**Kick-off: four-axis benchtop screwdriving robot**

Our dealers' customers assemble small electrical goods and lose time loading a single-station machine. We need a benchtop robot with two work tables, so that one is loaded while the other is worked. We expect 200 a year, at a works cost of no more than €4,500.

**Work**
- ISO 7045 M2 screws now, and larger ones later with other tooling.
- Screws anywhere in a 160 x 250 mm field on each table, seated 25 to 70 mm above it. Some lie 20 mm down 6 mm recesses.
- 10 kg on each table and 5 kg on the vertical axis.
- 600 mm/s horizontally and 300 mm/s vertically.
- Driver: 1,000 rpm, 1.5 N m running, 2.9 N m peak, 40 N thrust at the bit.
- Return to a taught point within 0.1 mm, also after a table has been off.

**Given interfaces**
- Our stock screw presenter: 120 wide, 204 deep, 146 high. Its pickup is 79 mm above its feet and 4 mm behind its front.
- Our 7-inch panel, with a 192 x 138 mm cut-out.
- Customers' fixtures, on M4 threads at 20 mm pitch.
- 230 V, at most 750 W. Air at 0.5 MPa through 6 mm tube.

**Place and handling**
- Within 850 wide, 900 deep and 850 high, with everything that sticks out.
- At most 90 kg, lifted by a small hoist.
- Dry workshop. Dropped screws must not fall onto the guides.

**Safety**
- Emergency stop to ISO 13850, and a connection for a light curtain.
- The head must not sink when power fails.

**Service**
- A dealer's fitter must reach all electrics with hand tools, without disturbing the alignment of the head.

---

**What the work asks**

The screws are small, so mass and speed set the loads, not driving force. I allow 2.7 kg for the moving parts of a table, and 12 kg for the head with its 5 kg payload. Reaching 0.6 m/s in 0.1 s then takes 12.7 x 6 = 76 N on a table and 72 N on the head.

**1. Loading one table while the other works**

A gantry over two fixed tables would sweep the head over the operator's hands, and would have to carry its whole beam back and forth. I fix the bridge instead. The head moves in X and Z, and each table has its own Y axis.
- The tables are 200 x 280 mm, 364 mm between centres. The presenter stands between them.
- X has 560 mm between buffers, 550 in use, so the bit reaches x = ±275. That is 93 mm outward from each table's middle.
- Y has 310 mm, 300 in use, which covers the table's whole length.

**2. A bridge that tables can pass through**

The tables run back between the columns, so the columns stand outside them. Each is a 20 x 120 mm aluminium bar with its broad side front to back, because the head hangs in front of it.

The beam is a box extrusion, 118 x 110 mm. A 12 kg head bends its 8 mm web alone by only 118 x 636³ / (48 x 69,000 x 887,000) = 0.01 mm. Twist is the real load, so the section is closed. Away from its openings, its torsion constant is about 4 x 11,200² / 86 = 5.8 million mm⁴; the same walls slit open give about 33,000.

The bed is a 12 mm aluminium plate of 13.6 kg. In steel it would weigh 40 kg and break the mass limit.

**3. One belt drive, used three times**

Ball screws on X and Y would need 1,800 rpm at a 20 mm lead, and cost more. A 24-tooth pulley on a 3 mm pitch belt moves 72 mm a turn, so 600 mm/s is 500 rpm. The 2 N m stepper still gives about 1.3 N m there: 1.3 / 0.01146 = 113 N, against 76 N plus friction.

X, Y1 and Y2 share motor, pulley, idler block, idler pin and belt clamp. That makes 600 of each a year, which serves the cost aim.
- X runs on two 15 mm rails, 74 mm apart. With all 12 kg at the bit, tilting loads each rail by 118 x 135 / 74 = 215 N, over two blocks.
- Each Y runs on one 20 mm rail with two blocks.
- A loaded table at full speed carries 2.3 J, and squeezes its 12 mm buffer by 3.3 mm.

**4. A head that stays up**

With the X pulley, a vertical belt would need 76 N x 0.01146 m = 0.87 N m to hold slide and payload. A ball screw of 20 mm lead needs 0.24 N m at most, so a 0.4 N m power-off brake on the screw is enough. It sits on the screw itself, so once closed it holds the head even if the motor's belt is broken.

At 900 rpm the 1.2 N m stepper gives about 0.6 N m, or 170 N. Gravity takes 76 N, and a tension spring eases that. One 15 mm rail guides the slide. The 40 N thrust, 96 mm in front of the rail's seat, loads each of the two blocks by at most 40 x 96 / 62.6 = 61 N.

**5. Holding and driving an M2 screw in a recess**

Vacuum draws the 4.0 mm head into a 4.1 mm seat in the nozzle. The nozzle's tube is 5 mm across and 24 mm long, so it enters the recess. Its wall at the seat is only 0.45 mm, so the nozzle is turned from 420 stainless and hardened.

Driver and nozzle float separately on one small rail, by 10 and 14 mm. The nozzle can rest on the work while the bit follows the screw down. The driver's spring gives 8 N at rest and 28 N at full float, plus the driver's weight and less the push of the nozzle's spring. Past that a bolt stops the float, and the slide pushes directly.

A 0.32 N m servo through 5:1 gives 1.6 N m before losses, and turns the bit at up to 5,000 / 5 = 1,000 rpm. It can't keep up both at once: 1.5 N m at 1,000 rpm is 157 W, and the servo is rated at 100 W. The drive is limited to 0.4 N m while the PH0 bit is fitted.

**6. Tables that return to their place**

Two round dowels can't absorb the scatter of their hole distance. Each saddle and table therefore sits on one round dowel and one diamond pin. For the table these are 110 mm apart, and I estimate a shift of 0.05 mm at its far corner.

**7. Screws, hands and fitters**

A fixed strip covers each slot in the deck. The saddle passes under it and rises on both sides to the table. It needs a gap of 8 mm under the strip's skirts, and an M2 screw could roll through that, so a brush is glued inside each skirt. The brush's holder stands 13 mm above the deck and its bristles are 13 mm long. They reach the deck, and have 6 mm of height left to bend over the saddle's floor.

The deck and its front side walls are one shell, which draws out forwards between the standing columns. Separate corners close the space behind them. The rear panel comes off for the motor drives.

The console slopes at 50 degrees, so the panel takes less depth than it would lying flat. It unplugs at two keyed connectors.

**8. Power, air and cables**

A 48 V, 600 W supply feeds the motors, and a 24 V, 60 W supply the logic. On a stop, the safety relay closes the Z brake and tells the controller to halt; 0.2 s later the contactor drops the motor supply. Four leads and an air tube rise in the right column, and cross to the head in a chain of 50 mm bend radius. The ejector sits in the head, so the vacuum hose is short.

**Making, at 200 a year**
- Covers: 1.2 and 1.5 mm steel, laser cut, bent and powder coated. No tools of their own.
- Plates, blocks and solid brackets: 6061 aluminium, mostly milled in two set-ups, so their features lie on two opposite faces where possible.
- Beam, driver case and deck brackets: 6063 extrusions, sawn. The beam's working faces and openings are then milled.
- Spindle, nozzle, gland and pins: turned.
- Reject bins: printed in PETG, with a V floor that needs no support.
- Bought: motors, drives, gearbox, guides, ball screw, brake, bearings, belts, chuck, electrics and air units.

**Assembly**
1. Feet and electrics on the bed plate.
2. Both Y axes, built on the bench, then the columns.
3. Beam, X drive, rails, carriage and the beam's front cover.
4. Head, built on the bench. The brake's air gap is set by feeler gauge once the screw's bearings are clamped.
5. Gussets, the other beam covers, head housing and chain.
6. Shell from the front, rear corners, rear panel, console.
7. Saddles, cover strips with their brushes glued in, tables, presenter.

**Check against the brief**
- Size: met without the loading doors and screens, whose room is still open. 748 wide with pendant hook and air filter, 794 deep with the regulator, 759 high.
- Mass: to be tested. I budget 70 kg; adding up the pieces gives about 79, without loading doors and screens.
- Hoist: met, with four M8 lifting points. If only two carry 90 kg, each takes 45 kg, against 140 kg for an M8 eye bolt pulled straight. The slings need a spreader frame to stay clear of the beam.
- Field: met. The bit reaches 93 mm outward from each table's middle, at least 80 mm inward before the vacuum hose nears a reject bin, and the table's whole length.
- Seat height: met. The bit comes down to 13 mm above the table, and the nozzle rises to 112.
- Recesses: met. 23 mm of the tube is straight.
- Payloads and speeds: met by calculation. A table's drive has 113 - 76 = 37 N left for friction, including the brushes' untested drag; Z has 170 - 76 = 94 N left to accelerate.
- Driver speed and thrust: met. 1,000 rpm at the PH0 bit's 0.4 N m takes 42 W, and the slide pushes with 170 N against 40.
- Driver torque: missed at full speed, where 100 W gives only 0.95 N m running. Before release it needs a servo of at least 157 W plus gear losses. The 2.9 N m peak is to be tested. The PH0 bit allows only 0.4, so full torque also needs a larger bit.
- M2 screws: met. Larger ones need another nozzle and bit.
- Return within 0.1 mm: to be tested. One encoder count is 72 / 4,000 = 0.018 mm.
- Presenter, panel, fixture threads and air: met, with the pickup in line with the bit, a 192 x 138 mm cut-out, M4 at 20 mm, and 6 mm fittings on a 0.7 MPa regulator.
- Power: to be tested. The supplies give at most 660 W, which stays within 750 W from the mains if they are at least 88% efficient.
- Emergency stop and light curtain: connected; ISO 13850 to be tested.
- Head held without power: met, 0.4 against 0.24 N m.
- Dropped screws: met for a straight fall over the slots, 84 mm wide under 92 mm strips; one that falls or rolls into the deck's two key holes still gets through, and whether the brushes stop it elsewhere is to be tested.
- Service: met, but reaching everything under the deck means taking off presenter, tables, cover strips with their supports, saddles and console. For the X home sensor, one of the beam's end covers comes off, and its front cover then slides out sideways behind the head.
- Cost: not costed, so €4,500 isn't shown; all pieces, doors and screens have to be priced before release. Shared belt drives, stock motors and tool-free sheet work serve it.

**Weak spots**

Keeping hands out of moving parts is still missed: the model lacks the loading doors and fixed screens called for below.
- The columns are thin sideways. As a built-in frame they give about 900 N/mm, so 110 N of X drive sways the bridge by 0.12 mm until it settles. That is over the 0.1 mm allowed, so the settling time has to be measured, and the controller must wait it out before each screw.
- Only bristles close the 8 mm under the strips' skirts, and the saddle parts them as it passes. Whether they stop an M2 screw, and how much they drag on the table, has to be tested. The model shows the brushes' holders without bristles.
- Beside each strip, the deck has an open 6 mm hole for the idler's key. An M2 screw can drop through it onto the plate that carries the rail. Before release, each hole must get a removable plug, which has to stay below the saddle that passes 1 mm above the deck.
- The nozzle comes off to change a bit.
- A light curtain across the whole front would stop the machine during loading, and one that leaves the loading place free lets a moving table or the head crush a hand there. Before release, each table must get its own locked door, which opens only once that table stands still and the head is off its side, and keeps both so until it is shut, and fixed screens must keep hands from all else that moves; the safety circuit, the room and the cost have to be worked out.

design.py (build123d, millimetres) builds the pieces and their assembly, and ends with product, the parts list, where each made piece names the folder of its shop programs. Its other words: bodies: what moves as one, the first standing still; joins: how the copies of a body hold; joints: a tree, each at 0 in the pose drawn; stops: copies that meet at the end of a range; couples: gears, screws, belts and cables; springs: their two ends; cables: drawn only; order: each copy with the way it comes from, and how far; show: about six seconds of the product at work; slings: cloth or cord fast to two bodies; carries: the load of its use; yearly: how many are made in a year; spec: the ratings, loads, sizes and flows of such a product; drives: what moves each axis; tools: tool points with their payload. Part 1 of 6:

FILE: design.py
"""Four-axis benchtop screwdriving robot: a bridge with X and Z, two Y tables, a servo driver with a vacuum nozzle, and a screw presenter."""

import math
from functools import cache
from itertools import combinations

from build123d import *


def pair(apart, middle=0):
    return (middle - apart / 2, middle + apart / 2)


def row(count, pitch, middle=0):
    return tuple(middle + (k - (count - 1) / 2) * pitch for k in range(count))


def grid(firsts, seconds):
    return [(a, b) for a in firsts for b in seconds]


def shifted(spots, a, b):
    return [(u + a, v + b) for u, v in spots]


def honeycomb(middle, side, pitch, rise):
    """A hexagonal field of vent holes with `side` holes along each edge."""
    return [(u, middle[1] + k * rise) for k in range(1 - side, side) for u in row(2 * side - 1 - abs(k), pitch, middle[0])]


# Metric screws: coarse pitch, clearance hole, counterbore, and the cap head's diameter and key
PITCH = {3: 0.5, 4: 0.7, 5: 0.8, 6: 1.0, 8: 1.25}
CLEARANCE = {3: 3.4, 4: 4.5, 5: 5.5, 6: 6.6, 8: 9}
COUNTERBORE = {3: 6, 4: 8, 5: 10, 6: 11}
CAP_HEAD = {3: (5.5, 2.5), 4: (7, 3), 5: (8.5, 4), 6: (10, 5), 8: (13, 6)}
CLINCH_HOLE = 4.2  # M3 self-clinching nut
COLUMN_DOWEL, TABLE_DOWEL = 6, 5  # ISO 2338, in reamed holes
COLUMN_DOWEL_IN, TABLE_DOWEL_IN = 12, 10
COLUMN_DIAMOND = ((COLUMN_DOWEL, 11), (5.95, 9))  # a diamond pin's shank and head, diameter and length of each
TABLE_DIAMOND, SADDLE_DIAMOND = [((TABLE_DOWEL, shank), (4.97, head)) for shank, head in ((9, 7), (7, 6))]
DIAMOND_LAND, DIAMOND_FLANK = 1.5, 30
DIAMOND_PRESS = 0.025  # s6 in H7, so that the pin can't turn
DATUM_PIN, DATUM_IN = (4, 8), 5  # ISO 2338; rails and guide blocks are pushed against a row of them
LEAD_IN = 0.5
SKIN, COVER, THICK_SHEET = 1.5, 1.2, 2  # sheet thicknesses
SEAM_GAP = 0.3

# Strokes from stop to stop, and how far each axis stands from its low end; the controller keeps 5 off the buffers of X and Y, and 2 off the stops of Z
X_STROKE, Y_STROKE, Z_STROKE = 560, 310, 104
Y_STANDS = (51, 32)
Z_STANDS = 77
DRIVER_FLOAT, NOZZLE_FLOAT = 10, 14

# Base, in the machine's frame
FOOT_H, FOOT_D = 15, 40
FEET = grid(pair(560), (45, 545))
BED_T, BED_FRONT = 12, -25
BED_TOP = FOOT_H + BED_T
HALF, DECK, DECK_R = 343, 165, 10
INNER, UNDER_DECK = HALF - SKIN, DECK - SKIN
FRONT, CREASE, SEAM, REAR = -138, -31, -10, 592
EDGE_Z = FOOT_H + BED_T / 2
SHELL_SCREWS, CORNER_SCREWS = grid((-3, 169, 337), [EDGE_Z]), grid((478, 574), [EDGE_Z])
CORNER_IN = 300  # where the rear corners meet the deck
HATCH_Y, HATCH_CUT, HATCH = 326, (104, 88), (116, 112)
HATCH_SCREWS = grid([0], pair(100, HATCH_Y))
CHEEK_SCREW = [(-17, EDGE_Z)]
REAR_SCREWS = grid(row(4, 200), [EDGE_Z])
FAN_AT = (141, 84)
VENT_D = 3
SHELL_VENTS = honeycomb(FAN_AT, 5, 10, 8.7)
SIDE_SOCKETS, SIDE_SOCKET_D = grid((261, 300), [76]), 12
LIFT_X, LIFT_Y, LIFT_HOLE, LIFT_SPIGOT, LIFT_POST_D = 321, (19, 569), 16, 14.5, 20
LIFT_POSTS = grid(pair(2 * LIFT_X), LIFT_Y)
POST_L = UNDER_DECK - BED_TOP
NEEDLE_VALVES, DECK_OUTLET, FITTING_D = grid([321], (506, 527)), [(321, 486)], 10
INLET_AT, INLET_CUT = (0, 125), (47.5, 28)  # IEC 60320 C14 module
INLET_SCREWS = grid([INLET_AT[0]], pair(40, INLET_AT[1]))
BREAKER_AT, BREAKER, BREAKER_NECK = (100, 145), (30, 22, 30), 12
REGULATOR_AT, REGULATOR_SIDE, REGULATOR_OUT, REGULATOR_PORTS, REGULATOR_FOOT = (235, 101), 40, 32, pair(22), 2
REGULATOR_EARS = grid(pair(52), [0])
REGULATOR_SCREWS, AIR_INLETS = shifted(REGULATOR_EARS, *REGULATOR_AT), grid([285], [REGULATOR_AT[1] + z for z in REGULATOR_PORTS])
DECK_GROMMET, GROMMET_HOLE = [(0, 452)], 8
REAR_SLOTS = grid((-290, -70, 70), row(6, 10, 70))

# Console
SLOPE, CORNER_R, CHEEK_FLANGE = 50, 45, 305
SLOPE_PLANE = Plane((0, CREASE, DECK), x_dir=(1, 0, 0), z_dir=(0, -math.sin(math.radians(SLOPE)), math.cos(math.radians(SLOPE))))
LIP_TOP = DECK - (CREASE - FRONT - SKIN) * math.tan(math.radians(SLOPE))
RECESS, RECESS_Y = (140, 248), FRONT + 10
CHEEK_SLOTS = [(z, length) for z, length in zip(row(7, 15, 82.5), (42, 42, 42, 42, 35, 28, 19))]
CHEEK_SLOT_REAR = -17
BUTTON_ROW, BUTTON_D = -70, 19
BUTTONS = {"Yellow": (-303,), "Green": pair(488), "Red": pair(390), "Blue": pair(290)}
STOP_AT, STOP_D = (303, BUTTON_ROW), 22
PANEL_AT, PANEL_BEZEL, PANEL_CUT = (0, -84), (200.4, 146.5), (192, 138)
PORT_Z = 28
USB_PORTS, USB_CUT, USB_EARS = grid((-221, -171), [PORT_Z]), (15, 8), 28
DSUB_AT, DSUB_CUT, DSUB_EARS = (170, PORT_Z), (18.5, 11), 25  # D-sub 9
ROCKER_AT, ROCKER_CUT = (218, PORT_Z - 1), (19.2, 12.9)
USB_SCREWS = [(x + ear, z) for x, z in USB_PORTS for ear in pair(USB_EARS)]
DSUB_SCREWS = grid(pair(DSUB_EARS, DSUB_AT[0]), [PORT_Z])
CONSOLE_PLUGS = {"Signal": (0, 56), "Mains": (ROCKER_AT[0], 36)}  # place and width
SOCKET_Y, SOCKET_DEPTH, SOCKET_H, SOCKET_AXIS, CONSOLE_PLUG_L = -66, 20, 24, 15, 22
SOCKET_SCREWS = [(x, SOCKET_Y) for middle, wide in CONSOLE_PLUGS.values() for x in pair(wide - 10, middle)]

# Columns: origin in the middle of the core's foot, x outward
COLUMN_X, COLUMN_Y, COLUMN_TOP = 328, 408, 528
CORE_T, CORE_W, CORE_L = 20, 120, COLUMN_TOP - BED_TOP
COLUMN_IN = COLUMN_X - CORE_T / 2
BOLT_LINE = -1
FOOT_BOLTS, FOOT_DOWELS = grid([BOLT_LINE], row(3, 33)), grid([BOLT_LINE], pair(33))
TOP_BOLTS, TOP_DOWELS = grid([BOLT_LINE], pair(66)), grid([BOLT_LINE], pair(44))
DUCT_W, DUCT_DEPTH, DUCT_WINDOW = 30, 14, (35, 90)
COVER_SCREWS = grid([-4], row(3, 170, 320))
COVER_FOOT_SCREWS = grid(pair(103), [EDGE_Z - BED_TOP])
COVER_HOLES = grid(pair(104), row(12, 10, 192)) + grid(pair(84), [377])
BRACKET_LEGS, BRACKET_T, BRACKET_W = (80, 40), 5, 60
BRACKET_SCREWS = grid(pair(42), [-25])
BRACKET_REACH, BRACKET_ROWS = (33, 68), pair(36)
GUSSET_Y, GUSSET_T = 373, 20
GUSSET_HALF = [(78, 0), (78, -3), (60, -16), (44, -16)]
GUSSET_OUTLINE = [(0, 0), *GUSSET_HALF, *[(-z, -x) for x, z in GUSSET_HALF[::-1]]]
GUSSET_SCREWS, GUSSET_SEAT = (37, 54), 8  # from the corner, along each leg
HOOK_AT, HOOK_SIZE, HOOK_T = (HALF, 350, 329), (48, 35, 56), 2.5

# Belt axes. Their shared pieces stand on the rail's seat: x along the belt, y across it, z away from the seat
SEAT_T, GUIDE_H, CARRIAGE_T = 8, 28, 8
MOTOR_SIDE, MOTOR_PILOT, MOTOR_SHAFT, MOTOR_FLANGE, ENCODER_L = 57, 38.1, 8, 5, 16  # NEMA 23
MOTOR_HOLES, MOTOR_HOLE_D = grid(pair(47.14), pair(47.14)), 5  # NEMA 23
PILOT_BORE = 38.15
BELT_PITCH, BELT_BACK = 3, 1.3  # HTD 3M
PULLEY_TEETH, PULLEY_D, PULLEY_FLANGE, BELT_W, BELT_MID = 24, 22.16, 25, 15, 15
CLAMP_TEETH, CLAMP_GROOVE = 7, (2, 1.2)
CLAMP_L, CLAMP_BACK, CLAMP_Z, CLAMP_PLATE_T = CLAMP_TEETH * BELT_PITCH, 1, (2, GUIDE_H), THICK_SHEET
CLAMP_SCREWS, CLAMP_TOP_SCREWS = grid([0], pair(BELT_W + 4, BELT_MID)), grid(pair(13), [-5])
FLAG_AT, FLAG_L, FLAG_Z, FLAG_SCREWS = (35, CLAMP_BACK + COVER / 2), 20, (13, 20), grid(pair(13), [12])
SWITCH_HOLES, SWITCH_BASE, SWITCH_H, SENSOR_H = grid(pair(19), [0]), 4, 21, 7
IDLER_TONGUE, IDLER_HEEL, IDLER_W, IDLER_T, IDLER_H = -10, (9, 21.5), 34, 5.5, 14
IDLER_SCREWS, IDLER_SHIFT, IDLER_POCKET, TENSION_Z = grid([15.5], pair(25)), 2, PULLEY_FLANGE + 2, 9
PIN_D, PIN_PRESS, PIN_COLLAR, PIN_GROOVE = 8, 0.03, (11, 1), (6, 0.75)  # 688 bearings, DIN 6799 6
IDLER_BEARINGS = (PIN_D, 16, 17)  # the pair with its spacer
PIN_SEAT = pair(IDLER_BEARINGS[2], BELT_MID)
PIN_L = PIN_SEAT[1] + 2.5
BUFFER_D, BUFFER_L, BUFFER_Z = 15, 12, 23.5  # 420 N/mm: a loaded table at full speed, 2.3 J, squeezes it by 3.3
STOP_BLOCK, STOP_SCREWS = (22, 30, 31), grid([5], pair(20))

# Profile rails: rail width and height, hole pitch, screw, its seat's height; block length, width, underside, top, hole pattern, screw
GUIDE_15 = dict(rail=(15, 15), pitch=60, screw=4, seat=9.7, block=(61.4, 34, 4.3, GUIDE_H), holes=grid(pair(26), pair(26)), tap=(4, 5))  # HGH15CA
SHORT_15 = dict(rail=(15, 12.5), pitch=60, screw=4, seat=7.2, block=(40.1, 34, 4.5, 24), holes=grid([0], pair(26)), tap=(4, 6))  # EGH15SA
GUIDE_20 = dict(rail=(20, 15.5), pitch=60, screw=5, seat=7, block=(69, 42, 6, GUIDE_H), holes=grid(pair(32), pair(32)), tap=(5, 7))  # EGH20CA
GUIDE_9 = dict(rail=(9, 6.5), pitch=20, screw=3, seat=3, block=(40, 20, 2, 10), holes=grid(pair(16), pair(15)), tap=(3, 3))  # MGN9H
PAIR_15, PAIR_20, PAIR_SHORT = pair(62.6), pair(77), pair(41)
SPAN_15 = 2 * PAIR_15[1] + GUIDE_15["block"][0]


def rail_holes(guide, ends):
    return row(int((ends[1] - ends[0] - guide["pitch"] / 2) / guide["pitch"]) + 1, guide["pitch"], sum(ends) / 2)


def beside(width):
    """How far a datum pin stands from the middle of what it locates."""
    return (width + DATUM_PIN[0]) / 2


# Y axes: origin on the bed's top, under the table's centre line
Y_AXES, Y_SEAT, Y_HOME = pair(364), 130, 55  # the stroke is centred on the bit
Y_BED_X, Y_BED_Y = (-50, 70), (-21, REAR - SKIN)
Y_POSTS, Y_POST_T, Y_POST_SCREWS = (57, 297, 477), 15, (-40, 60)
Y_POST_H = Y_SEAT - SEAT_T - BED_TOP
Y_POST_DOWEL, Y_POST_DOWEL_IN = (-25, 45), 12  # in its head and in its foot, so that it fits either way up
Y_POST_DOWELS, Y_FOOT_DOWELS = [grid([x], Y_POSTS[::2]) for x in Y_POST_DOWEL]
Y_RAIL, Y_BELT_X, Y_IDLER, Y_MOTOR, Y_CLAMP = (12, 492), 39, 39.5, 530, 30
Y_RAIL_PINS = grid([-beside(GUIDE_20["rail"][0])], row(3, 210, sum(Y_RAIL) / 2))
Y_CARRIAGE, Y_CARRIAGE_LIP, CARRIAGE_BEHIND = (80, 160), (30, 6, 11.5), 41  # its middle lies behind the table's
Y_SWITCH = Y_HOME + CARRIAGE_BEHIND + Y_CLAMP - FLAG_AT[0]
Y_STOP = Y_HOME + CARRIAGE_BEHIND + Y_STROKE + Y_CARRIAGE[1] / 2 + BUFFER_L + STOP_BLOCK[0] / 2
END_BLOCK = (116, 25, UNDER_DECK - Y_SEAT)
END_BLOCKS = (Y_BED_Y[0] + END_BLOCK[1] / 2, Y_BED_Y[1] - END_BLOCK[1] / 2)
END_FOOT_SCREWS = grid(pair(60), [-4])
END_ROWS, END_DECK_X, END_SUPPORT_X = (-7.5, 4.5), pair(104), pair(40)
DECK_SLOT = (84, (8, 493))
Y_BLOCK_SCREWS = [(across, along + block) for block in PAIR_20 for along, across in GUIDE_20["holes"]]
Y_BLOCK_PINS = grid([-beside(GUIDE_20["block"][1])], PAIR_20)
SADDLE = (124, 94, 30)
SADDLE_FLOOR, SADDLE_EAR = 6, 14
SADDLE_SCREWS, SADDLE_DOWELS = grid(pair(64), pair(56)), grid(pair(64), [0])
STRIP_W, STRIP_H, STRIP_SKIRT = 92, 22, 14
SUPPORT, SUPPORT_CHAMFER = (84, 12, STRIP_H - COVER), 1
SUPPORTS = tuple(y + END_ROWS[1] for y in END_BLOCKS)
STRIP_Y = (SUPPORTS[0] - SUPPORT[1] / 2 - COVER, SUPPORTS[1] + SUPPORT[1] / 2 + COVER)
BRUSH, BRUSH_Z = (2, 596, 6), 13  # high in the skirt, so that the bristles can bend over the saddle's floor
STRIP_SCREWS = grid(pair(64), [10])
TABLE, TABLE_R, TABLE_PITCH = (200, 280, 8), 5, 20
TABLE_SCREWS, TABLE_DOWELS = grid(pair(110), pair(60)), grid(pair(110), [0])
TABLE_EYES, TABLE_EYE_D = grid(pair(140), pair(220)), 12
TABLE_NOTCHES, TABLE_NOTCH = pair(120), (32, 14)

# Beam: origin in the middle of the rails' seat
BEAM_Y, BEAM_CORE = 360, (668, 118, 110)
BEAM_Z = COLUMN_TOP + BEAM_CORE[2] / 2
BEAM_FRONT, BEAM_BACK, BEAM_END_T = -43, 123, 10
BEAM_IN, BEAM_OUT, BEAM_HALF_H = BEAM_CORE[0] / 2, BEAM_CORE[0] / 2 + BEAM_END_T, BEAM_CORE[2] / 2
FRONT_LIP, TOP_EDGE = 5.5, -26.5  # the carriage's slot between them is narrower than a finger
BEAM_WALL, BEAM_ROOF, BEAM_RIB_END = 4, 51, 92
RIB_GAP = 10  # lets the nuts in the rear cover pass
RAIL_PAD, RAIL_PAD_EDGE, MOTOR_WINDOW = GUIDE_H - SHORT_15["block"][3], 29, (66, 62)
X_RAILS, X_RAIL, X_MOTOR, X_IDLER = pair(74), pair(660), -305, 310
X_RAIL_PINS = grid(row(3, 300), pair(2 * (X_RAILS[1] + beside(SHORT_15["rail"][0]))))
X_HOME, X_CLAMP = -X_STROKE / 2, (X_MOTOR + X_IDLER) / 2
X_SENSOR_AT, X_SENSOR_PORT = (-302, -23.5), (-262, -22)  # under a guide block
X_BUFFER_AT, TENSION_SUNK = [(-GUIDE_H - CARRIAGE_T / 2, 0)], 6
BEAM_END_SCREWS = grid([SEAT_T / 2], pair(94))
BEAM_FACE_SCREWS = grid(pair(BEAM_IN + BEAM_OUT), pair(70))
BEAM_TOP_SCREWS, BEAM_CAP_SCREWS = grid(row(4, 204), (SEAT_T / 2, BEAM_CORE[1] - SEAT_T / 2)), grid(pair(BEAM_IN + BEAM_OUT), [60])
GUARD_SCREWS = grid(row(3, 220), [16])
END_COVER_SCREWS, END_COVER_HOLE = grid((9, 88), [-40]), (12, 0)
END_VENTS, END_WINDOW = honeycomb((68, 8), 4, 10, 8.5), ((30, 106), (-26, 42))
X_CARRIAGE_L, X_CARRIAGE_H, BRIDGE_BAR = 2 * (BEAM_IN - BUFFER_L) - X_STROKE, 138, (80, 10, 11)
X_BLOCK_SCREWS = [(along + block, across + rail) for rail in X_RAILS for block in PAIR_SHORT for along, across in SHORT_15["holes"]]
X_BLOCK_PINS = grid(PAIR_SHORT, [X_RAILS[0] + beside(SHORT_15["block"][1])])
BRIDGE_ROWS, BRIDGE_SCREWS, BRIDGE_DOWEL = pair(X_CARRIAGE_H - BRIDGE_BAR[2]), pair(40), (5, 24)

# Cable chain, in the machine's frame
CHAIN_Y, CHAIN_W, CHAIN_H, CHAIN_WALL, CHAIN_R, CHAIN_PITCH = 452, 36, 19, 2, 50, 20
CHAIN_FIXED, CHAIN_BEND = -180, 22
CHAIN_LOW = BEAM_Z + BEAM_HALF_H + COVER + CHAIN_H / 2
CHAIN_HIGH = CHAIN_LOW + 2 * CHAIN_R
CHAIN_SCREWS = grid([9], pair(16))
CHAIN_LEADS = {"driver": (7, -10.5), "Z motor": (5, -4), "Z encoder": (4, 1), "head": (4, 5.5), "air": (6, 11)}  # diameter and lane
CHAIN_PORT = (CHAIN_FIXED - 36, (44, 34))

# Head: origin on the bit's axis, level with the housing's lower edge
HEAD_AT = (X_HOME, 210, 442)
HOUSING_W, HOUSING_FRONT, HOUSING_BACK, HOUSING_H = 90, 32, 104, 317
BOX_BACK, BOX_UNDER, HOUSING_BEND, BROW_R = 220, 227, 3, 15
HOUSING_NOTCH = (53, 64)
HOUSING_SCREWS = grid([100], row(3, 108, 127))
HOUSING_SLOTS, HOUSING_SLOT = grid([69], row(8, 27.6, 149.5)), (25, 2.5, -30)
HOUSING_VENTS, HOUSING_VENT_D = honeycomb((157, 275), 4, 12, 10), 2.5
FLAP_AT, FLAP_WINDOW, WINDOW_R = (-11, 250), (54, 32), 5
FILTER_AT, FILTER_D, FILTER_L = (-66, 110, 262), 22, 62
FILTER_SCREWS = grid([88], pair(14, FILTER_AT[2]))
CHAIN_SHELF = CHAIN_HIGH - CHAIN_H / 2 - HEAD_AT[2]
CHAIN_BRACKET_SCREWS, CHAIN_SHELF_W = grid((-33, -12), [306]), 30
Z_SEAT = HOUSING_BACK - SEAT_T
Z_PLATE_W, Z_PLATE_H = HOUSING_W - 2 * COVER, 297
Z_PLATE_PORTS = {"hose": (30, 246), "brake": (21, 264), "switch": (-20, 285)}
Z_RAIL_X, Z_RAIL, Z_BLOCKS = -20, (14, 250), 155
Z_RAIL_PINS = grid([Z_RAIL_X - beside(GUIDE_15["rail"][0])], pair(180, sum(Z_RAIL) / 2))
Z_BLOCK_PINS = grid([Z_RAIL_X - beside(GUIDE_15["block"][1])], pair(50, Z_BLOCKS))
Z_STOP = Z_BLOCKS + Z_STROKE - Z_STANDS + SPAN_15 / 2 + BUFFER_L + STOP_BLOCK[0] / 2
Z_BLOCK_SCREWS = [(Z_RAIL_X + across, Z_BLOCKS + block + along) for block in PAIR_15 for along, across in GUIDE_15["holes"]]
MOTOR_PLATE, MOTOR_PLATE_T = (pair(80), (36, 212)), 5
MOTOR_PLATE_SCREWS = grid((-30, -8), [Z_SEAT + SEAT_T / 2]) + [(21, Z_SEAT + SEAT_T / 2)]
SCREW_AT, SCREW_D, SCREW_LEAD = (21, 78), 12, 20
Z_BELT_CENTRES, Z_BELT_TURN, Z_BELT_W, Z_BELT_MID = 82.5, 105, 9, 308.5
Z_PILOT_BORE = 39.5  # the motor shifts 0.5 each way to tension its belt
Z_PULLEY_TEETH, Z_PULLEY_D, Z_PULLEY_FLANGE = 20, 18.34, 23
Z_MOTOR_AT = (SCREW_AT[0] + Z_BELT_CENTRES * math.cos(math.radians(Z_BELT_TURN)), SCREW_AT[1] + Z_BELT_CENTRES * math.sin(math.radians(Z_BELT_TURN)))
FIXED_BEARING, FLOATING_BEARING, BEARING_PASS = (8, 22, 7), (6, 13, 5), 19  # 708 and 686
FIXED_BLOCK, FIXED_SCREWS = (34, 22), grid(pair(25), pair(25))
FIXED_NIP = 0.2  # the outer rings stand proud of their block, so that the motor plate clamps them
BRAKE_D, BRAKE_L, BRAKE_FLANGE, BRAKE_GAP = 28, 19, 3, 0.2
BRAKE_BORE, BRAKE_HUB, ARMATURE_T, BRAKE_SCREW_Z = 10, (18, 11), 3, 4
BRAKE_SET = 1  # free journal under the hub, for setting the air gap
BRAKE_TOP = Z_PLATE_H - FIXED_NIP - FIXED_BLOCK[1]
BRAKE_SEAT = BRAKE_TOP - BRAKE_L - BRAKE_GAP - BRAKE_HUB[1]
FLOATING_BLOCK, FLOATING_Z, FLOATING_SCREWS = (34, 9, 12), 50, pair(24)
NUT_D, NUT_BORE, NUT_Z, NUT_FLANGE, NUT_BRACKET_H = 24, 24.1, 190, 10, 22
NUT_SCREWS = [(16 * a * math.cos(math.radians(30)), 16 * b * math.sin(math.radians(30))) for a, b in grid((-1, 1), (-1, 1))]
NUT_TAB_LEFT, NUT_TAB_H, NUT_TAB_T = -25, 38, 8
NUT_TAB_SCREWS = grid([-18], pair(27, NUT_Z - NUT_TAB_H / 2))
SLIDE_T, SLIDE_BACK = 10, Z_SEAT - GUIDE_H
SLIDE_FRONT = SLIDE_BACK - SLIDE_T
TONGUE_W, TONGUE_END, SLIDE_SIDES, SLIDE_STEP = 32, -30, (-43, -1), 152
DEPTH_SCREW_AT, DEPTH_SCREW_L, DEPTH_SCREW_HEAD = (-38.5, 65), 70, -47
SLIDE_SHOULDER = DEPTH_SCREW_HEAD + DEPTH_SCREW_L + Z_STANDS
DEPTH_BRACKET, DEPTH_BRACKET_SCREWS = ((-43.5, -19), (59, Z_SEAT), (0, 12)), grid((-38, -25), [6])
Z_FLAG, Z_FLAG_SCREWS = (10, (198, 255)), grid([Z_RAIL_X], (203, 211))  # clears the floor of the switch's slot with the buffer squeezed
Z_SWITCH_AT = (Z_RAIL_X, SLIDE_FRONT - COVER / 2)
BALANCE_AT, BALANCE_Z, BALANCE_D, BALANCE_WIRE, SPRING_POST = (-34.5, 43), (127, 283), 16, 1.5, (9, 18)
BALANCE_COILS, BALANCE_FREE = 62, 120
POST_BLADE = (3, 6)  # thickness and length of the flat end that has the eye
BALANCE_LOW_POST = [(BALANCE_AT[0], BALANCE_Z[0] - SPRING_POST[0] / 2)]
EJECTOR_AT, EJECTOR, EJECTOR_SCREWS = (8, 201), (56, 20, 28), pair(40)

# Floating driver and nozzle, in the head's frame
FLOAT_RAIL, NOZZLE_BLOCK, DRIVER_BLOCK = (-29, 101), -9, 65
FLOAT_FACE = SLIDE_FRONT - GUIDE_9["block"][3]
FORK_W, FORK_T, FORK_Z, FORK_GAP = 50, 10, (-27, 87), 26
FORK_FRONT = FLOAT_FACE - FORK_T
FORK_SCREWS = grid(pair(40), (-23, -13))
SPRING_BLOCK, SPRING_BLOCK_Z, SPRING_BLOCK_SCREWS = (30, 21, 12), 117, pair(19)
DRIVER_SPRING_Y, DRIVER_SPRING_D, DRIVER_SPRING_WIRE, GUIDE_BOLT_L = FORK_FRONT + FORK_T / 2, 9, 1, 45
NOZZLE_SPRING_Y, NOZZLE_SPRING_D, NOZZLE_SPRING_WIRE, NOZZLE_SPRING_L = 42, 7, 0.6, 32
DRIVER_SPRING_COILS, DRIVER_SPRING_FREE, NOZZLE_SPRING_COILS, NOZZLE_SPRING_FREE = 10, 34, 14, 45
SPRING_PIN, SPRING_PIN_IN = (5, 16), 8  # ISO 2338
FLOAT_STOP, FLOAT_STOP_SCREWS = ((-TONGUE_W / 2, 27), (39, SLIDE_BACK), (-38, TONGUE_END)), grid(pair(20), [SLIDE_FRONT + SLIDE_T / 2])
FLOAT_STOP_CHAMFER, REST_SCREW_AT, REST_SCREW_L = 1.5, (21.5, DRIVER_SPRING_Y + 1), 40
NOZZLE_BRACKET_W, NOZZLE_LEG, NOZZLE_TOE, NOZZLE_FOOT, NOZZLE_PAD = 24, (30, 36), -14, (-101, -91), (TONGUE_END, 11)
FORK_CROTCH = NOZZLE_PAD[1] + NOZZLE_FLOAT
NOZZLE_D, NOZZLE_L = 23, 26
NOZZLE_PILOT, PILOT_PLAY = (12, 6), 0.02
TOE_SLIT, PINCH_AT, PINCH_SUNK = 1.5, (-10, sum(NOZZLE_FOOT) / 2), 3.2
NOZZLE_PORT, NOZZLE_PORT_TURN, PORT_TAP, PORT_BORE = 16, 65, 5.5, 2.5  # M5
PORT_FACE, PORT_FACE_D = NOZZLE_D / 2 - 1.2, 9  # a flat for the fitting's gasket
GLAND_THREAD, GLAND_HEAD, GLAND_FLATS, GLAND_IN = (8, 0.75), (16, 3), 14, 8
SEAL_SEAT = (5.5, 1.9)  # O-ring 3 x 1.5
TUBE_D, TUBE_L, TUBE_ROOT = 5, 24, 1
TUBE_BORE, CHAMBER = 3.6, (4.5, 22)
HEAD_SEAT, MOUTH_LEAD_IN = (4.1, 1.5), 0.25  # takes the 4.0 head of an ISO 7045 M2 screw
MOUTH_Z = NOZZLE_FOOT[0] - NOZZLE_L - TUBE_L
BIT_D, BIT_BLADE, BIT_TIP, BIT_L, BIT_BEHIND = 4, 3, 2.4, 120, 1
BIT_FLAT, BIT_GROOVE = (1, 5), (0.5, 7.5)  # depth, and how far from the shank's end
BIT_TOP = MOUTH_Z + BIT_BEHIND + BIT_L
DRIVER_SIDE, DRIVER_R, DRIVER_WALL = 58, 3, 2.5
DRIVER_FOOT, DRIVER_FLANGE_T, DRIVER_CASE_L, DRIVER_CAP_T = (-30, -8), 12, 119, 7
CASE_Z = DRIVER_FOOT[1] + DRIVER_FLANGE_T
CAP_Z = CASE_Z + DRIVER_CASE_L
CASE_PORTS, CASE_BOSS, CASE_THREAD = grid(pair(48), pair(48)), 4, 12
SPINDLE_BEARING, SPINDLE_BEARING_Z, SPINDLE_PASS = (15, 24, 5), -26, 21  # 6802
SPINDLE_TOP, SPINDLE_SHOULDER, SPINDLE_CLIP, SPINDLE_SCREW_Z = 1, 17.5, (14.4, 1.3), -3.5  # snap ring SW 15
CHUCK_D, CHUCK_Z, NOSE_D, NOSE_END = 20, (-43, -33), 12, -52
CHUCK_SHANK, CHUCK_SCREW_Z, CHUCK_BALL, SLEEVE_PULL = (8, 14), -29.5, 2.5, 3
GEARBOX_D, GEARBOX_L, GEARBOX_PILOT, GEARBOX_SHAFT, GEAR_RATIO = 40, 42, (26, 2), (8, 20), 5
GEARBOX_SCREWS, GEARBOX_BORE = grid(pair(24), pair(24)), 26.05
SERVO_SIDE, SERVO_L, SERVO_PILOT, SERVO_SCREWS = 40, 64, (30, 2.5), [(16.25, 16.25), (-16.25, -16.25)]
SOCKET_THREAD = (16, 1)

# Presenter and its stand: origin on the shelf, under the presenter's front face
PRESENTER_AT, PRESENTER, PRESENTER_SIDE_T = (0, 206, 206), (120, 204, 146), 2.5
PRESENTER_STEP, PRESENTER_FEET, PRESENTER_FOOT_H = (77, 77), grid(pair(90), (25, 180)), 8
DISC_R = 15
DISC_Y = HEAD_AT[1] - PRESENTER_AT[1] + DISC_R
SHELF_Y, SHELF_T, STAND_T = (-14, 228), 10, 10
STAND_Y, STAND_TOP, STAND_FOOT, STAND_FOOT_H = (71, 169), 77, (52, 188), 10
STAND_DECK = DECK - PRESENTER_AT[2]
STAND_ROWS = (81, 159)
STAND_HOLES = grid(STAND_ROWS, row(9, 10, 25))
STAND_X, STAND_FEET = pair(PRESENTER[0] + STAND_T), (61, 179)
STAND_POSTS, STAND_POST_D = grid(STAND_X, [PRESENTER_AT[1] + y for y in STAND_FEET]), 16
FRONT_STOP, FRONT_STOP_SCREWS = (58, 14, 19), pair(32)
PICKUP_SET = 2  # presenter and stop shift so far each way
BIN, BIN_WALL, BIN_FLOOR, BIN_SCREWS = (18, 56, 87), 1.8, 11, pair(32)

# Electrical and air units on the bed: place, size, and the distance between their two screws
UNITS = {
    "Motor supply": ([(8, 76)], (225, 124, 41), (0, 136)),
    "Fuse block": ([(70, 558)], (60, 28, 30), (72, 0)),
    "Stepper drive": (grid(row(4, 38, -30), [470]), (26, 106, 70), (0, 116)),
    "Servo drive": ([(85, 470)], (40, 120, 90), (0, 132)),
    "Solenoid valve": ([(288, 280)], (22, 66, 38), (0, 78)),
}
UNIT_FOOT = 3
DIN_AT, DIN_RAIL, DIN_SCREWS = (8, 200), (228, 35, 7.5), pair(216)  # EN 60715 TS 35
DIN_UNITS = {"Contactor": (-76, (36, 80, 68)), "Logic supply": (-32, (52, 90, 55)), "Safety relay": (5.5, (23, 96, 100)), "PLC": (63.5, (93, 90, 72))}
BOARD_AT, BOARD, BOARD_LIFT = (0, 326), (100, 80, 1.6), 6
BOARD_HOLES = grid(pair(90), pair(70))
BOARD_PLUGS = {"24 V": (-28, -32), "PLC": (16, -31), "Foot switch": (-43, -17), "Safety relay": (-43, 0), "Fan": (-43, 17), "Valve": (43, -17), "Y2 home": (43, 0), "Head": (43, 18),
               "Y1 home": (-26, 33), "X home": (-8, 33), "Presenter": (14, 33)}
BEND_RATIO = 3.1  # a lead's bend radius, in diameters
BED_EARTHS = {"inlet": (-20, 565), "rear panel": (-45, 565), "shell": (122, 560), "console": (265, -5)}
PANEL_EARTH_AT, SHELL_EARTH_AT, CONSOLE_EARTH_AT = (-45, 125), (66, 572), (265, -70)
FAN, FAN_X, FAN_HOLES = (80, 25), -313, grid(pair(71.5), pair(71.5))
FAN_FOOT, FAN_FOOT_SCREWS = 24, grid([15], pair(60))


def unit_screws(name):
    spots, _, (a, b) = UNITS[name]
    return [(x + side * a / 2, y + side * b / 2) for x, y in spots for side in (-1, 1)]


def on_columns(spots):
    """Spots of a column's own frame in the machine's; the left column is the right one turned round."""
    return [(side * (COLUMN_X + x), COLUMN_Y + side * y) for side in (-1, 1) for x, y in spots]


def on_y_axes(spots):
    return [spot for x in Y_AXES for spot in shifted(spots, x, 0)]


DECK_BRACKET_SCREWS = grid([side * (COLUMN_IN - reach) for side in (-1, 1) for reach in BRACKET_REACH], [COLUMN_Y + BRACKET_ROWS[0]])
DECK_SCREWS = on_y_axes(grid(END_DECK_X, (SUPPORTS[0], END_BLOCKS[1] + END_ROWS[0], SUPPORTS[1]))) + DECK_BRACKET_SCREWS
CONSOLE_SCREWS = on_y_axes(grid(END_DECK_X, [END_BLOCKS[0] + END_ROWS[0]]))
BED_DOWELS = on_columns(FOOT_DOWELS) + on_y_axes(Y_FOOT_DOWELS)
BED_M4 = [spot for name in UNITS for spot in unit_screws(name)]
DIN_SPOTS = shifted(grid(DIN_SCREWS, [0]), *DIN_AT)
FAN_FOOT_SPOTS = shifted(FAN_FOOT_SCREWS, FAN_X, FAN_AT[0])


# Features that the pieces share

WAYS = {"+X": (1, 0, 0), "-X": (-1, 0, 0), "+Y": (0, 1, 0), "-Y": (0, -1, 0), "+Z": (0, 0, 1), "-Z": (0, 0, -1)}
RISING, SINKING = (Align.CENTER, Align.CENTER, Align.MIN), (Align.CENTER, Align.CENTER, Align.MAX)
CUT = Mode.SUBTRACT


def seats(way, level, spots=((0, 0),)):
    """Places on the face that looks toward `way` at `level`; each spot gives the other two coordinates in the order x, y, z."""
    axis = "XYZ".index(way[1])
    across = WAYS["+Y" if axis == 0 else "+X"]
    return [Location(Plane((*spot[:axis], level, *spot[axis:]), x_dir=across, z_dir=WAYS[way])) for spot in spots]


def patch(firsts, seconds, radius=0, mode=Mode.ADD):
    """A rectangle of a sketch, from edge to edge."""
    size = (abs(firsts[1] - firsts[0]), abs(seconds[1] - seconds[0]))
    with Locations((sum(firsts) / 2, sum(seconds) / 2)):
        RectangleRounded(*size, radius, mode=mode) if radius else Rectangle(*size, mode=mode)


def block(xs, ys, zs, mode=Mode.ADD):
    with Locations((sum(xs) / 2, sum(ys) / 2, sum(zs) / 2)):
        Box(abs(xs[1] - xs[0]), abs(ys[1] - ys[0]), abs(zs[1] - zs[0]), mode=mode)


def boss(places, d, height):
    with Locations(*places):
        Cylinder(d / 2, height, align=RISING)


def bore(places, d, depth, lead_in=0):
    with Locations(*places):
        Cylinder(d / 2, depth, align=SINKING, mode=CUT)
        if lead_in:
            Cone(d / 2, d / 2 + lead_in, lead_in, align=SINKING, mode=CUT)


def clearance(places, screw, depth):
    bore(places, CLEARANCE[screw], depth)


def tapped(places, screw, depth, blind=True):
    """A thread at its major diameter; a blind one has its core hole drilled on by 2.5 pitches."""
    bore(places, screw, depth)
    if blind:
        bore(places, screw - PITCH[screw], depth + 2.5 * PITCH[screw])


def counterbored(places, screw, depth, sunk):
    clearance(places, screw, depth)
    bore(places, COUNTERBORE[screw], sunk)


def countersunk(places, screw, depth):
    """For an ISO 10642 head, 2.24 d across."""
    bore(places, CLEARANCE[screw], depth, (2.24 * screw - CLEARANCE[screw]) / 2)


def datum_holes(places):
    bore(places, DATUM_PIN[0], DATUM_IN)


def round_corners(sketch, spots, radius):
    fillet([min(sketch.vertices(), key=lambda v: math.dist((v.X, v.Y), spot)) for spot in spots], radius)


def folded(corners, thickness, radius, plane=Plane.XY):
    """The section of a sheet whose outer face runs anticlockwise through `corners`; `radius` is that of its bends' inside."""
    with BuildSketch(plane) as section:
        with BuildLine():
            FilletPolyline(*corners, radius=radius + thickness)
            offset(amount=thickness, side=Side.LEFT)
        make_face()
    return section.sketch


def turned(outline):
    """The half section of a round piece, from (diameter, z) corners."""
    with BuildSketch(Plane.XZ) as section:
        with BuildLine():
            Polyline(*[(d / 2, z) for d, z in outline], close=True)
        make_face()
    return section.sketch


# Base


def make_bed_plate():
    with BuildPart() as plate:
        with BuildSketch(Plane.XY.offset(FOOT_H)):
            patch(pair(2 * INNER), (BED_FRONT, REAR - SKIN))
        extrude(amount=BED_T)
        tapped(seats("-Z", FOOT_H, FEET), 8, BED_T, blind=False)
        countersunk(seats("-Z", FOOT_H, on_columns(FOOT_BOLTS) + LIFT_POSTS), 8, BED_T)
        countersunk(seats("-Z", FOOT_H, on_y_axes(grid(Y_POST_SCREWS, Y_POSTS))), 6, BED_T)
        countersunk(seats("-Z", FOOT_H, STAND_POSTS), 5, BED_T)
        bore(seats("+Z", BED_TOP, BED_DOWELS), COLUMN_DOWEL, BED_T)
        tapped(seats("+Z", BED_TOP, BED_M4 + DIN_SPOTS + FAN_FOOT_SPOTS + list(BED_EARTHS.values())), 4, BED_T, blind=False)
        tapped(seats("+Z", BED_TOP, shifted(BOARD_HOLES, *BOARD_AT)), 3, BED_T, blind=False)
        edge_screws = SHELL_SCREWS + CORNER_SCREWS + CHEEK_SCREW + shifted(COVER_FOOT_SCREWS, COLUMN_Y, BED_TOP)
        tapped(seats("+X", INNER, edge_screws) + seats("-X", -INNER, edge_screws) + seats("+Y", REAR - SKIN, REAR_SCREWS), 4, 8)
    return plate.part


COLUMN_GAP = pair(CORE_W + 2 * SKIN + 2 * SEAM_GAP, COLUMN_Y)


def make_shell():
    """The deck, and both sides up to the columns; it lifts and draws out to the front under the finished bridge."""
    with BuildPart() as shell:
        corners = [(HALF, FOOT_H), (HALF, DECK), (-HALF, DECK), (-HALF, FOOT_H)]
        extrude(folded(corners, SKIN, DECK_R - SKIN, Plane.XZ.offset(-SEAM)), REAR - SEAM, dir=WAYS["+Y"])
        for side in (-1, 1):
            block((side * (COLUMN_IN - SEAM_GAP), side * HALF), COLUMN_GAP, (FOOT_H, DECK), CUT)
            block((side * (CORNER_IN - SEAM_GAP), side * HALF), (COLUMN_GAP[1] - SEAM_GAP, REAR), (FOOT_H, DECK), CUT)
        with BuildSketch(Plane.XY.offset(DECK)):
            for x in Y_AXES:
                patch(pair(DECK_SLOT[0], x), DECK_SLOT[1], 3)
            patch(pair(HATCH_CUT[0]), pair(HATCH_CUT[1], HATCH_Y), 3)
        extrude(amount=-SKIN, mode=CUT)
        clearance(seats("+Z", DECK, DECK_SCREWS), 3, SKIN)
        clearance(seats("+Z", DECK, on_y_axes(grid(END_SUPPORT_X, SUPPORTS)) + [SHELL_EARTH_AT]), 4, SKIN)
        bore(seats("+Z", DECK, HATCH_SCREWS), CLINCH_HOLE, SKIN)
        bore(seats("+Z", DECK, on_y_axes(shifted(swapped(IDLER_SCREWS[1:]), Y_BELT_X, Y_IDLER))), 6, SKIN)  # for the idler's key
        clearance(seats("+Z", DECK, STAND_POSTS), 5, SKIN)
        bore(seats("+Z", DECK, grid(pair(2 * LIFT_X), LIFT_Y[:1])), LIFT_HOLE, SKIN)
        bore(seats("+Z", DECK, DECK_GROMMET), GROMMET_HOLE, SKIN)
        clearance(seats("+X", HALF, SHELL_SCREWS) + seats("-X", -HALF, SHELL_SCREWS), 4, SKIN)
        bore(seats("+X", HALF, SHELL_VENTS) + seats("-X", -HALF, SHELL_VENTS), VENT_D, SKIN)
        bore(seats("-X", -HALF, SIDE_SOCKETS), SIDE_SOCKET_D + 0.2, SKIN)
    return shell.part


def rear_corner(fittings):
    """The side behind a column; its top drops over the lifting post's spigot."""
    with BuildPart() as corner:
        section = folded([(HALF, FOOT_H), (HALF, DECK), (CORNER_IN, DECK)], SKIN, DECK_R - SKIN, Plane.XZ.offset(-COLUMN_GAP[1]))
        extrude(section, REAR - COLUMN_GAP[1], dir=WAYS["+Y"])
        clearance(seats("+X", HALF, CORNER_SCREWS), 4, SKIN)
        bore(seats("+Z", DECK, [(LIFT_X, LIFT_Y[1])]), LIFT_HOLE, SKIN)
        if fittings:
            bore(seats("+Z", DECK, fittings), FITTING_D + 0.2, SKIN)
    return corner.part


def make_right_rear_corner():
    return rear_corner(NEEDLE_VALVES + DECK_OUTLET)


def make_left_rear_corner():
    with BuildPart() as corner:
        add(rear_corner([]))
        mirror(about=Plane.YZ, mode=Mode.REPLACE)
    return corner.part


def make_board_hatch():
    """Lies under the presenter's shelf, over the interface board."""
    with BuildPart() as hatch:
        with BuildSketch(Plane.XY.offset(DECK)):
            patch(pair(HATCH[0]), pair(HATCH[1], HATCH_Y), 4)
        extrude(amount=COVER)
        clearance(seats("+Z", DECK + COVER, HATCH_SCREWS), 3, COVER)
    return hatch.part


REAR_UPPER_SCREWS = grid(Y_AXES, [Y_SEAT + BUFFER_Z])


def make_rear_panel():
    half, top = INNER - SEAM_GAP, UNDER_DECK - SEAM_GAP
    with BuildPart() as panel:
        with BuildSketch(Plane.XZ.offset(-REAR)) as outline:
            patch(pair(2 * half), (FOOT_H, top))
            round_corners(outline, grid(pair(2 * half), [top]), DECK_R - SKIN)
            with Locations(INLET_AT):
                Rectangle(*INLET_CUT, mode=CUT)
            with Locations(*REAR_SLOTS):
                SlotOverall(60, 4, mode=CUT)
        extrude(amount=SKIN)
        clearance(seats("+Y", REAR, REAR_SCREWS + REAR_UPPER_SCREWS + REGULATOR_SCREWS + [PANEL_EARTH_AT]), 4, SKIN)
        clearance(seats("+Y", REAR, INLET_SCREWS), 3, SKIN)
        bore(seats("+Y", REAR, AIR_INLETS), FITTING_D + 0.2, SKIN)
        bore(seats("+Y", REAR, [BREAKER_AT]), BREAKER_NECK + 0.2, SKIN)
    return panel.part


def post(d, screw, depth, spigot=0):
    """A round post between bed and deck, tapped at both ends."""
    with BuildPart() as pillar:
        Cylinder(d / 2, POST_L, align=RISING)
        if spigot:
            boss(seats("+Z", POST_L), spigot, SKIN)
        rims = pillar.edges().filter_by(GeomType.CIRCLE).group_by(Axis.Z)
        chamfer(rims[0] + rims[-1], LEAD_IN)
        tapped(seats("+Z", POST_L + SKIN * bool(spigot)) + seats("-Z", 0), screw, depth)
    return pillar.part


LIFT_POST_THREAD, STAND_POST_THREAD = (8, 21), (5, 16)


def make_lifting_post():
    """Its spigot locates the deck, and takes an M8 eye bolt."""
    return post(LIFT_POST_D, *LIFT_POST_THREAD, LIFT_SPIGOT)


def make_stand_post():
    return post(STAND_POST_D, *STAND_POST_THREAD)


def make_fan_bracket():
    middle, side = FAN_AT[1] - BED_TOP, FAN[0] + 8
    with BuildPart() as bracket:
        extrude(folded([(0, middle + side / 2), (0, 0), (FAN_FOOT, 0)], SKIN, SKIN, Plane.XZ), side / 2, both=True)
        bore(seats("+X", SKIN, [(0, middle)]), FAN[0] - 4, SKIN)
        clearance(seats("+X", SKIN, shifted(FAN_HOLES, 0, middle)) + seats("+Z", SKIN, FAN_FOOT_SCREWS), 4, SKIN)
    return bracket.part


def make_interface_board():
    with BuildPart() as board:
        with BuildSketch():
            Rectangle(*BOARD[:2])
        extrude(amount=BOARD[2])
        bore(seats("+Z", BOARD[2], BOARD_HOLES), 3.2, BOARD[2])
    return board.part


# Console: six sheets, TIG welded and ground flush before they are coated

CONSOLE_REAR = SEAM - SEAM_GAP


def console_plan(rear, plane=Plane.XY):
    """The room between the cheeks, seen from above."""
    with BuildSketch(plane) as plan:
        patch(pair(2 * INNER), (FRONT + SKIN, rear))
        round_corners(plan, grid(pair(2 * INNER), [FRONT]), CORNER_R - SKIN)
    return plan.sketch


@cache
def console_room():
    """The room inside the console, up to the top of its sloping face."""
    with BuildPart() as room:
        with BuildSketch(Plane.XZ.offset(-CONSOLE_REAR)) as section:
            patch(pair(2 * INNER), (FOOT_H, UNDER_DECK))
            round_corners(section, grid(pair(2 * INNER), [DECK]), DECK_R - SKIN)
        extrude(amount=CONSOLE_REAR - FRONT)
        extrude(console_plan(CONSOLE_REAR), DECK, mode=Mode.INTERSECT)
        split(bisect_by=SLOPE_PLANE, keep=Keep.BOTTOM)
    return room.part


def make_console_face():
    tail = SLOPE_PLANE.from_local_coords((0, -10, 0))
    with BuildPart() as face:
        extrude(console_room().faces().filter_by(SLOPE_PLANE)[0], SKIN, dir=-SLOPE_PLANE.z_dir)
        extrude(folded([(CONSOLE_REAR, DECK), (CREASE, DECK), (tail.Y, tail.Z)], SKIN, SKIN, Plane.YZ), CHEEK_FLANGE, both=True)
        with BuildSketch(SLOPE_PLANE):
            with Locations(PANEL_AT):
                Rectangle(*PANEL_CUT)
            with Locations(*grid([x for xs in BUTTONS.values() for x in xs], [BUTTON_ROW])):
                Circle(BUTTON_D / 2 + 0.1)
            with Locations(STOP_AT):
                Circle(STOP_D / 2 + 0.15)
        extrude(amount=-SKIN, mode=CUT)
        clearance(seats("+Z", DECK, CONSOLE_SCREWS), 3, SKIN)
    return face.part

def make_right_cheek():
    """Side wall, rolled corner and deck flange, cut square to the sheet along the slope."""
    with BuildPart(mode=Mode.PRIVATE) as corner:
        add(console_room())
        block((-HALF, RECESS[1]), (FRONT, SEAM), (FOOT_H, DECK), CUT)
    outward = [face for face in corner.faces() if face.normal_at().X > 0.1 or face.normal_at().Y < -0.99 or face.normal_at().Z > 0.99]
    with BuildPart() as cheek:
        for face in outward:
            thicken(face, SKIN)
        block((-HALF, CHEEK_FLANGE), (FRONT, SEAM), (UNDER_DECK - 1, DECK + 1), CUT)
        with BuildSketch(Plane.YZ.offset(HALF)):
            for z, length in CHEEK_SLOTS:
                with Locations((CHEEK_SLOT_REAR - length / 2, z)):
                    SlotOverall(length, 3)
        extrude(amount=-SKIN, mode=CUT)
        clearance(seats("+X", HALF, CHEEK_SCREW), 4, SKIN)
    return cheek.part


def make_left_cheek():
    with BuildPart() as cheek:
        add(make_right_cheek())
        mirror(about=Plane.YZ, mode=Mode.REPLACE)
    return cheek.part


def make_console_floor():
    """Closes the console from below; its flange is the middle of the lip."""
    behind_ports = RECESS_Y + SKIN
    with BuildPart() as floor:
        extrude(console_plan(BED_FRONT - SEAM_GAP, Plane.XY.offset(FOOT_H)), SKIN)
        block(pair(2 * RECESS[1]), (FRONT, behind_ports), (FOOT_H, LIP_TOP), CUT)
        extrude(folded([(FRONT, LIP_TOP), (FRONT, FOOT_H), (behind_ports, FOOT_H)], SKIN, SKIN, Plane.YZ), RECESS[0], both=True)
        clearance(seats("-Z", FOOT_H, [CONSOLE_EARTH_AT]), 4, SKIN)
        clearance(seats("-Z", FOOT_H, SOCKET_SCREWS), 3, SKIN)
    return floor.part


def port_panel(side, windows, screws):
    left, right = sorted(side * x for x in RECESS)
    with BuildPart() as panel:
        corners = [(right, FRONT), (right, RECESS_Y + SKIN), (left, RECESS_Y + SKIN), (left, FRONT)]
        extrude(folded(corners, SKIN, SKIN, Plane.XY.offset(FOOT_H)), 22.5, dir=WAYS["+Z"])
        block((left + 5, right - 5), (RECESS_Y, RECESS_Y + SKIN), (PORT_Z, LIP_TOP + 7.5))
        with BuildSketch(Plane.XZ.offset(-RECESS_Y)):
            for spot, size in windows:
                with Locations(spot):
                    Rectangle(*size)
        extrude(amount=-SKIN, mode=CUT)
        bore(seats("-Y", RECESS_Y, screws), 3.2, SKIN)
    return panel.part


def make_left_port_panel():
    return port_panel(-1, [(spot, USB_CUT) for spot in USB_PORTS], USB_SCREWS)


def make_right_port_panel():
    return port_panel(1, [(DSUB_AT, DSUB_CUT), (ROCKER_AT, ROCKER_CUT)], DSUB_SCREWS)


# Columns

GUSSET_ROWS = pair(2 * (COLUMN_Y - GUSSET_Y))


def make_column_core():
    """Carries the beam; a duct in its outer face takes the cables up."""
    with BuildPart() as core:
        with BuildSketch():
            Rectangle(CORE_T, CORE_W)
        extrude(amount=CORE_L)
        with BuildSketch(Plane.YZ.offset(CORE_T / 2)):
            patch(pair(DUCT_W), (DUCT_WINDOW[0], CORE_L + DUCT_W), 9)
        extrude(amount=-DUCT_DEPTH, mode=CUT)
        with BuildSketch(Plane.YZ.offset(CORE_T / 2)):
            patch(pair(DUCT_W), DUCT_WINDOW, 9)
        extrude(amount=-CORE_T, mode=CUT)
        tapped(seats("-Z", 0, FOOT_BOLTS) + seats("+Z", CORE_L, TOP_BOLTS), 8, 20)
        bore(seats("-Z", 0, FOOT_DOWELS) + seats("+Z", CORE_L, TOP_DOWELS), COLUMN_DOWEL, COLUMN_DOWEL_IN)
        tapped(seats("-Y", -CORE_W / 2, COVER_SCREWS) + seats("+Y", CORE_W / 2, COVER_SCREWS), 4, 8)
        tapped(seats("+X", CORE_T / 2, shifted(BRACKET_SCREWS, 0, POST_L)), 5, CORE_T, blind=False)
        tapped(seats("+X", CORE_T / 2, grid(GUSSET_ROWS, [CORE_L - down for down in GUSSET_SCREWS])), 6, CORE_T, blind=False)
    return core.part


def make_column_cover():
    out, half, top = HALF - COLUMN_X, CORE_W / 2 + SKIN, CORE_L - COVER - SEAM_GAP
    with BuildPart() as cover:
        corners = [(-CORE_T / 2, -half), (out, -half), (out, half), (-CORE_T / 2, half)]
        extrude(folded(corners, SKIN, SKIN, Plane.XY.offset(-BED_T)), top + BED_T, dir=WAYS["+Z"])
        for side in (-1, 1):
            block((-CORE_T, out), (side * (half - 2 * SKIN), side * half), (-BED_T, SEAM_GAP), CUT)
        clearance(seats("-Y", -half, COVER_SCREWS) + seats("+Y", half, COVER_SCREWS) + seats("+X", out, COVER_FOOT_SCREWS), 4, SKIN)
        bore(seats("+X", out, COVER_HOLES), 4.2, SKIN)
    return cover.part


def make_deck_bracket():
    with BuildPart() as bracket:
        with BuildSketch(Plane.XZ):
            patch((0, BRACKET_LEGS[0]), (0, BRACKET_T))
            patch((0, BRACKET_T), (0, BRACKET_LEGS[1]))
        extrude(amount=BRACKET_W / 2, both=True)
        clearance(seats("-X", 0, [(y, -z) for y, z in BRACKET_SCREWS]), 5, BRACKET_T)
        tapped(seats("-Z", 0, grid(BRACKET_REACH, BRACKET_ROWS)), 3, BRACKET_T, blind=False)
    return bracket.part


GUSSET_UP, GUSSET_OUT = seats("-Z", -GUSSET_SEAT, grid(GUSSET_SCREWS, [0])), seats("+X", GUSSET_SEAT, [(0, -down) for down in GUSSET_SCREWS])


def make_gusset():
    with BuildPart() as gusset:
        with BuildSketch(Plane.XZ) as outline:
            Polygon(*GUSSET_OUTLINE[::-1], align=None)
            round_corners(outline, GUSSET_OUTLINE[4:6], 10)
        extrude(amount=GUSSET_T / 2, both=True)
        clearance(GUSSET_UP + GUSSET_OUT, 6, GUSSET_SEAT)
        with Locations(*GUSSET_UP, *GUSSET_OUT):
            Cylinder(COUNTERBORE[6] / 2, GUSSET_SCREWS[0], align=RISING, mode=CUT)
    return gusset.part


def make_pendant_hook():
    """Holds the teach pendant; spot welded to the right column's cover."""
    wide, deep, high = HOOK_SIZE
    with BuildPart() as hook:
        extrude(folded([(0, deep), (0, 0), (wide, 0), (wide, deep)], HOOK_T, HOOK_T), high, dir=WAYS["+Z"])
    return hook.part


# Pieces that the three belt axes share


def make_belt_clamp():
    """Stands inside the loop; its whole face is grooved for the teeth of one run."""
    face = -PULLEY_D / 2
    with BuildPart() as clamp:
        with BuildSketch(Plane.XY.offset(CLAMP_Z[0])):
            patch(pair(CLAMP_L), (face, CLAMP_BACK))
            for x in row(CLAMP_TEETH, BELT_PITCH):
                patch(pair(CLAMP_GROOVE[0], x), (face, face + CLAMP_GROOVE[1]), mode=CUT)
        extrude(amount=CLAMP_Z[1] - CLAMP_Z[0])
        tapped(seats("-Y", face, CLAMP_SCREWS), 3, 7)
        tapped(seats("+Y", CLAMP_BACK, FLAG_SCREWS), 3, 6)
        tapped(seats("+Z", CLAMP_Z[1], CLAMP_TOP_SCREWS), 4, 10)
    return clamp.part


CLAMP_PLATE_FACE = -PULLEY_D / 2 - BELT_BACK - CLAMP_PLATE_T
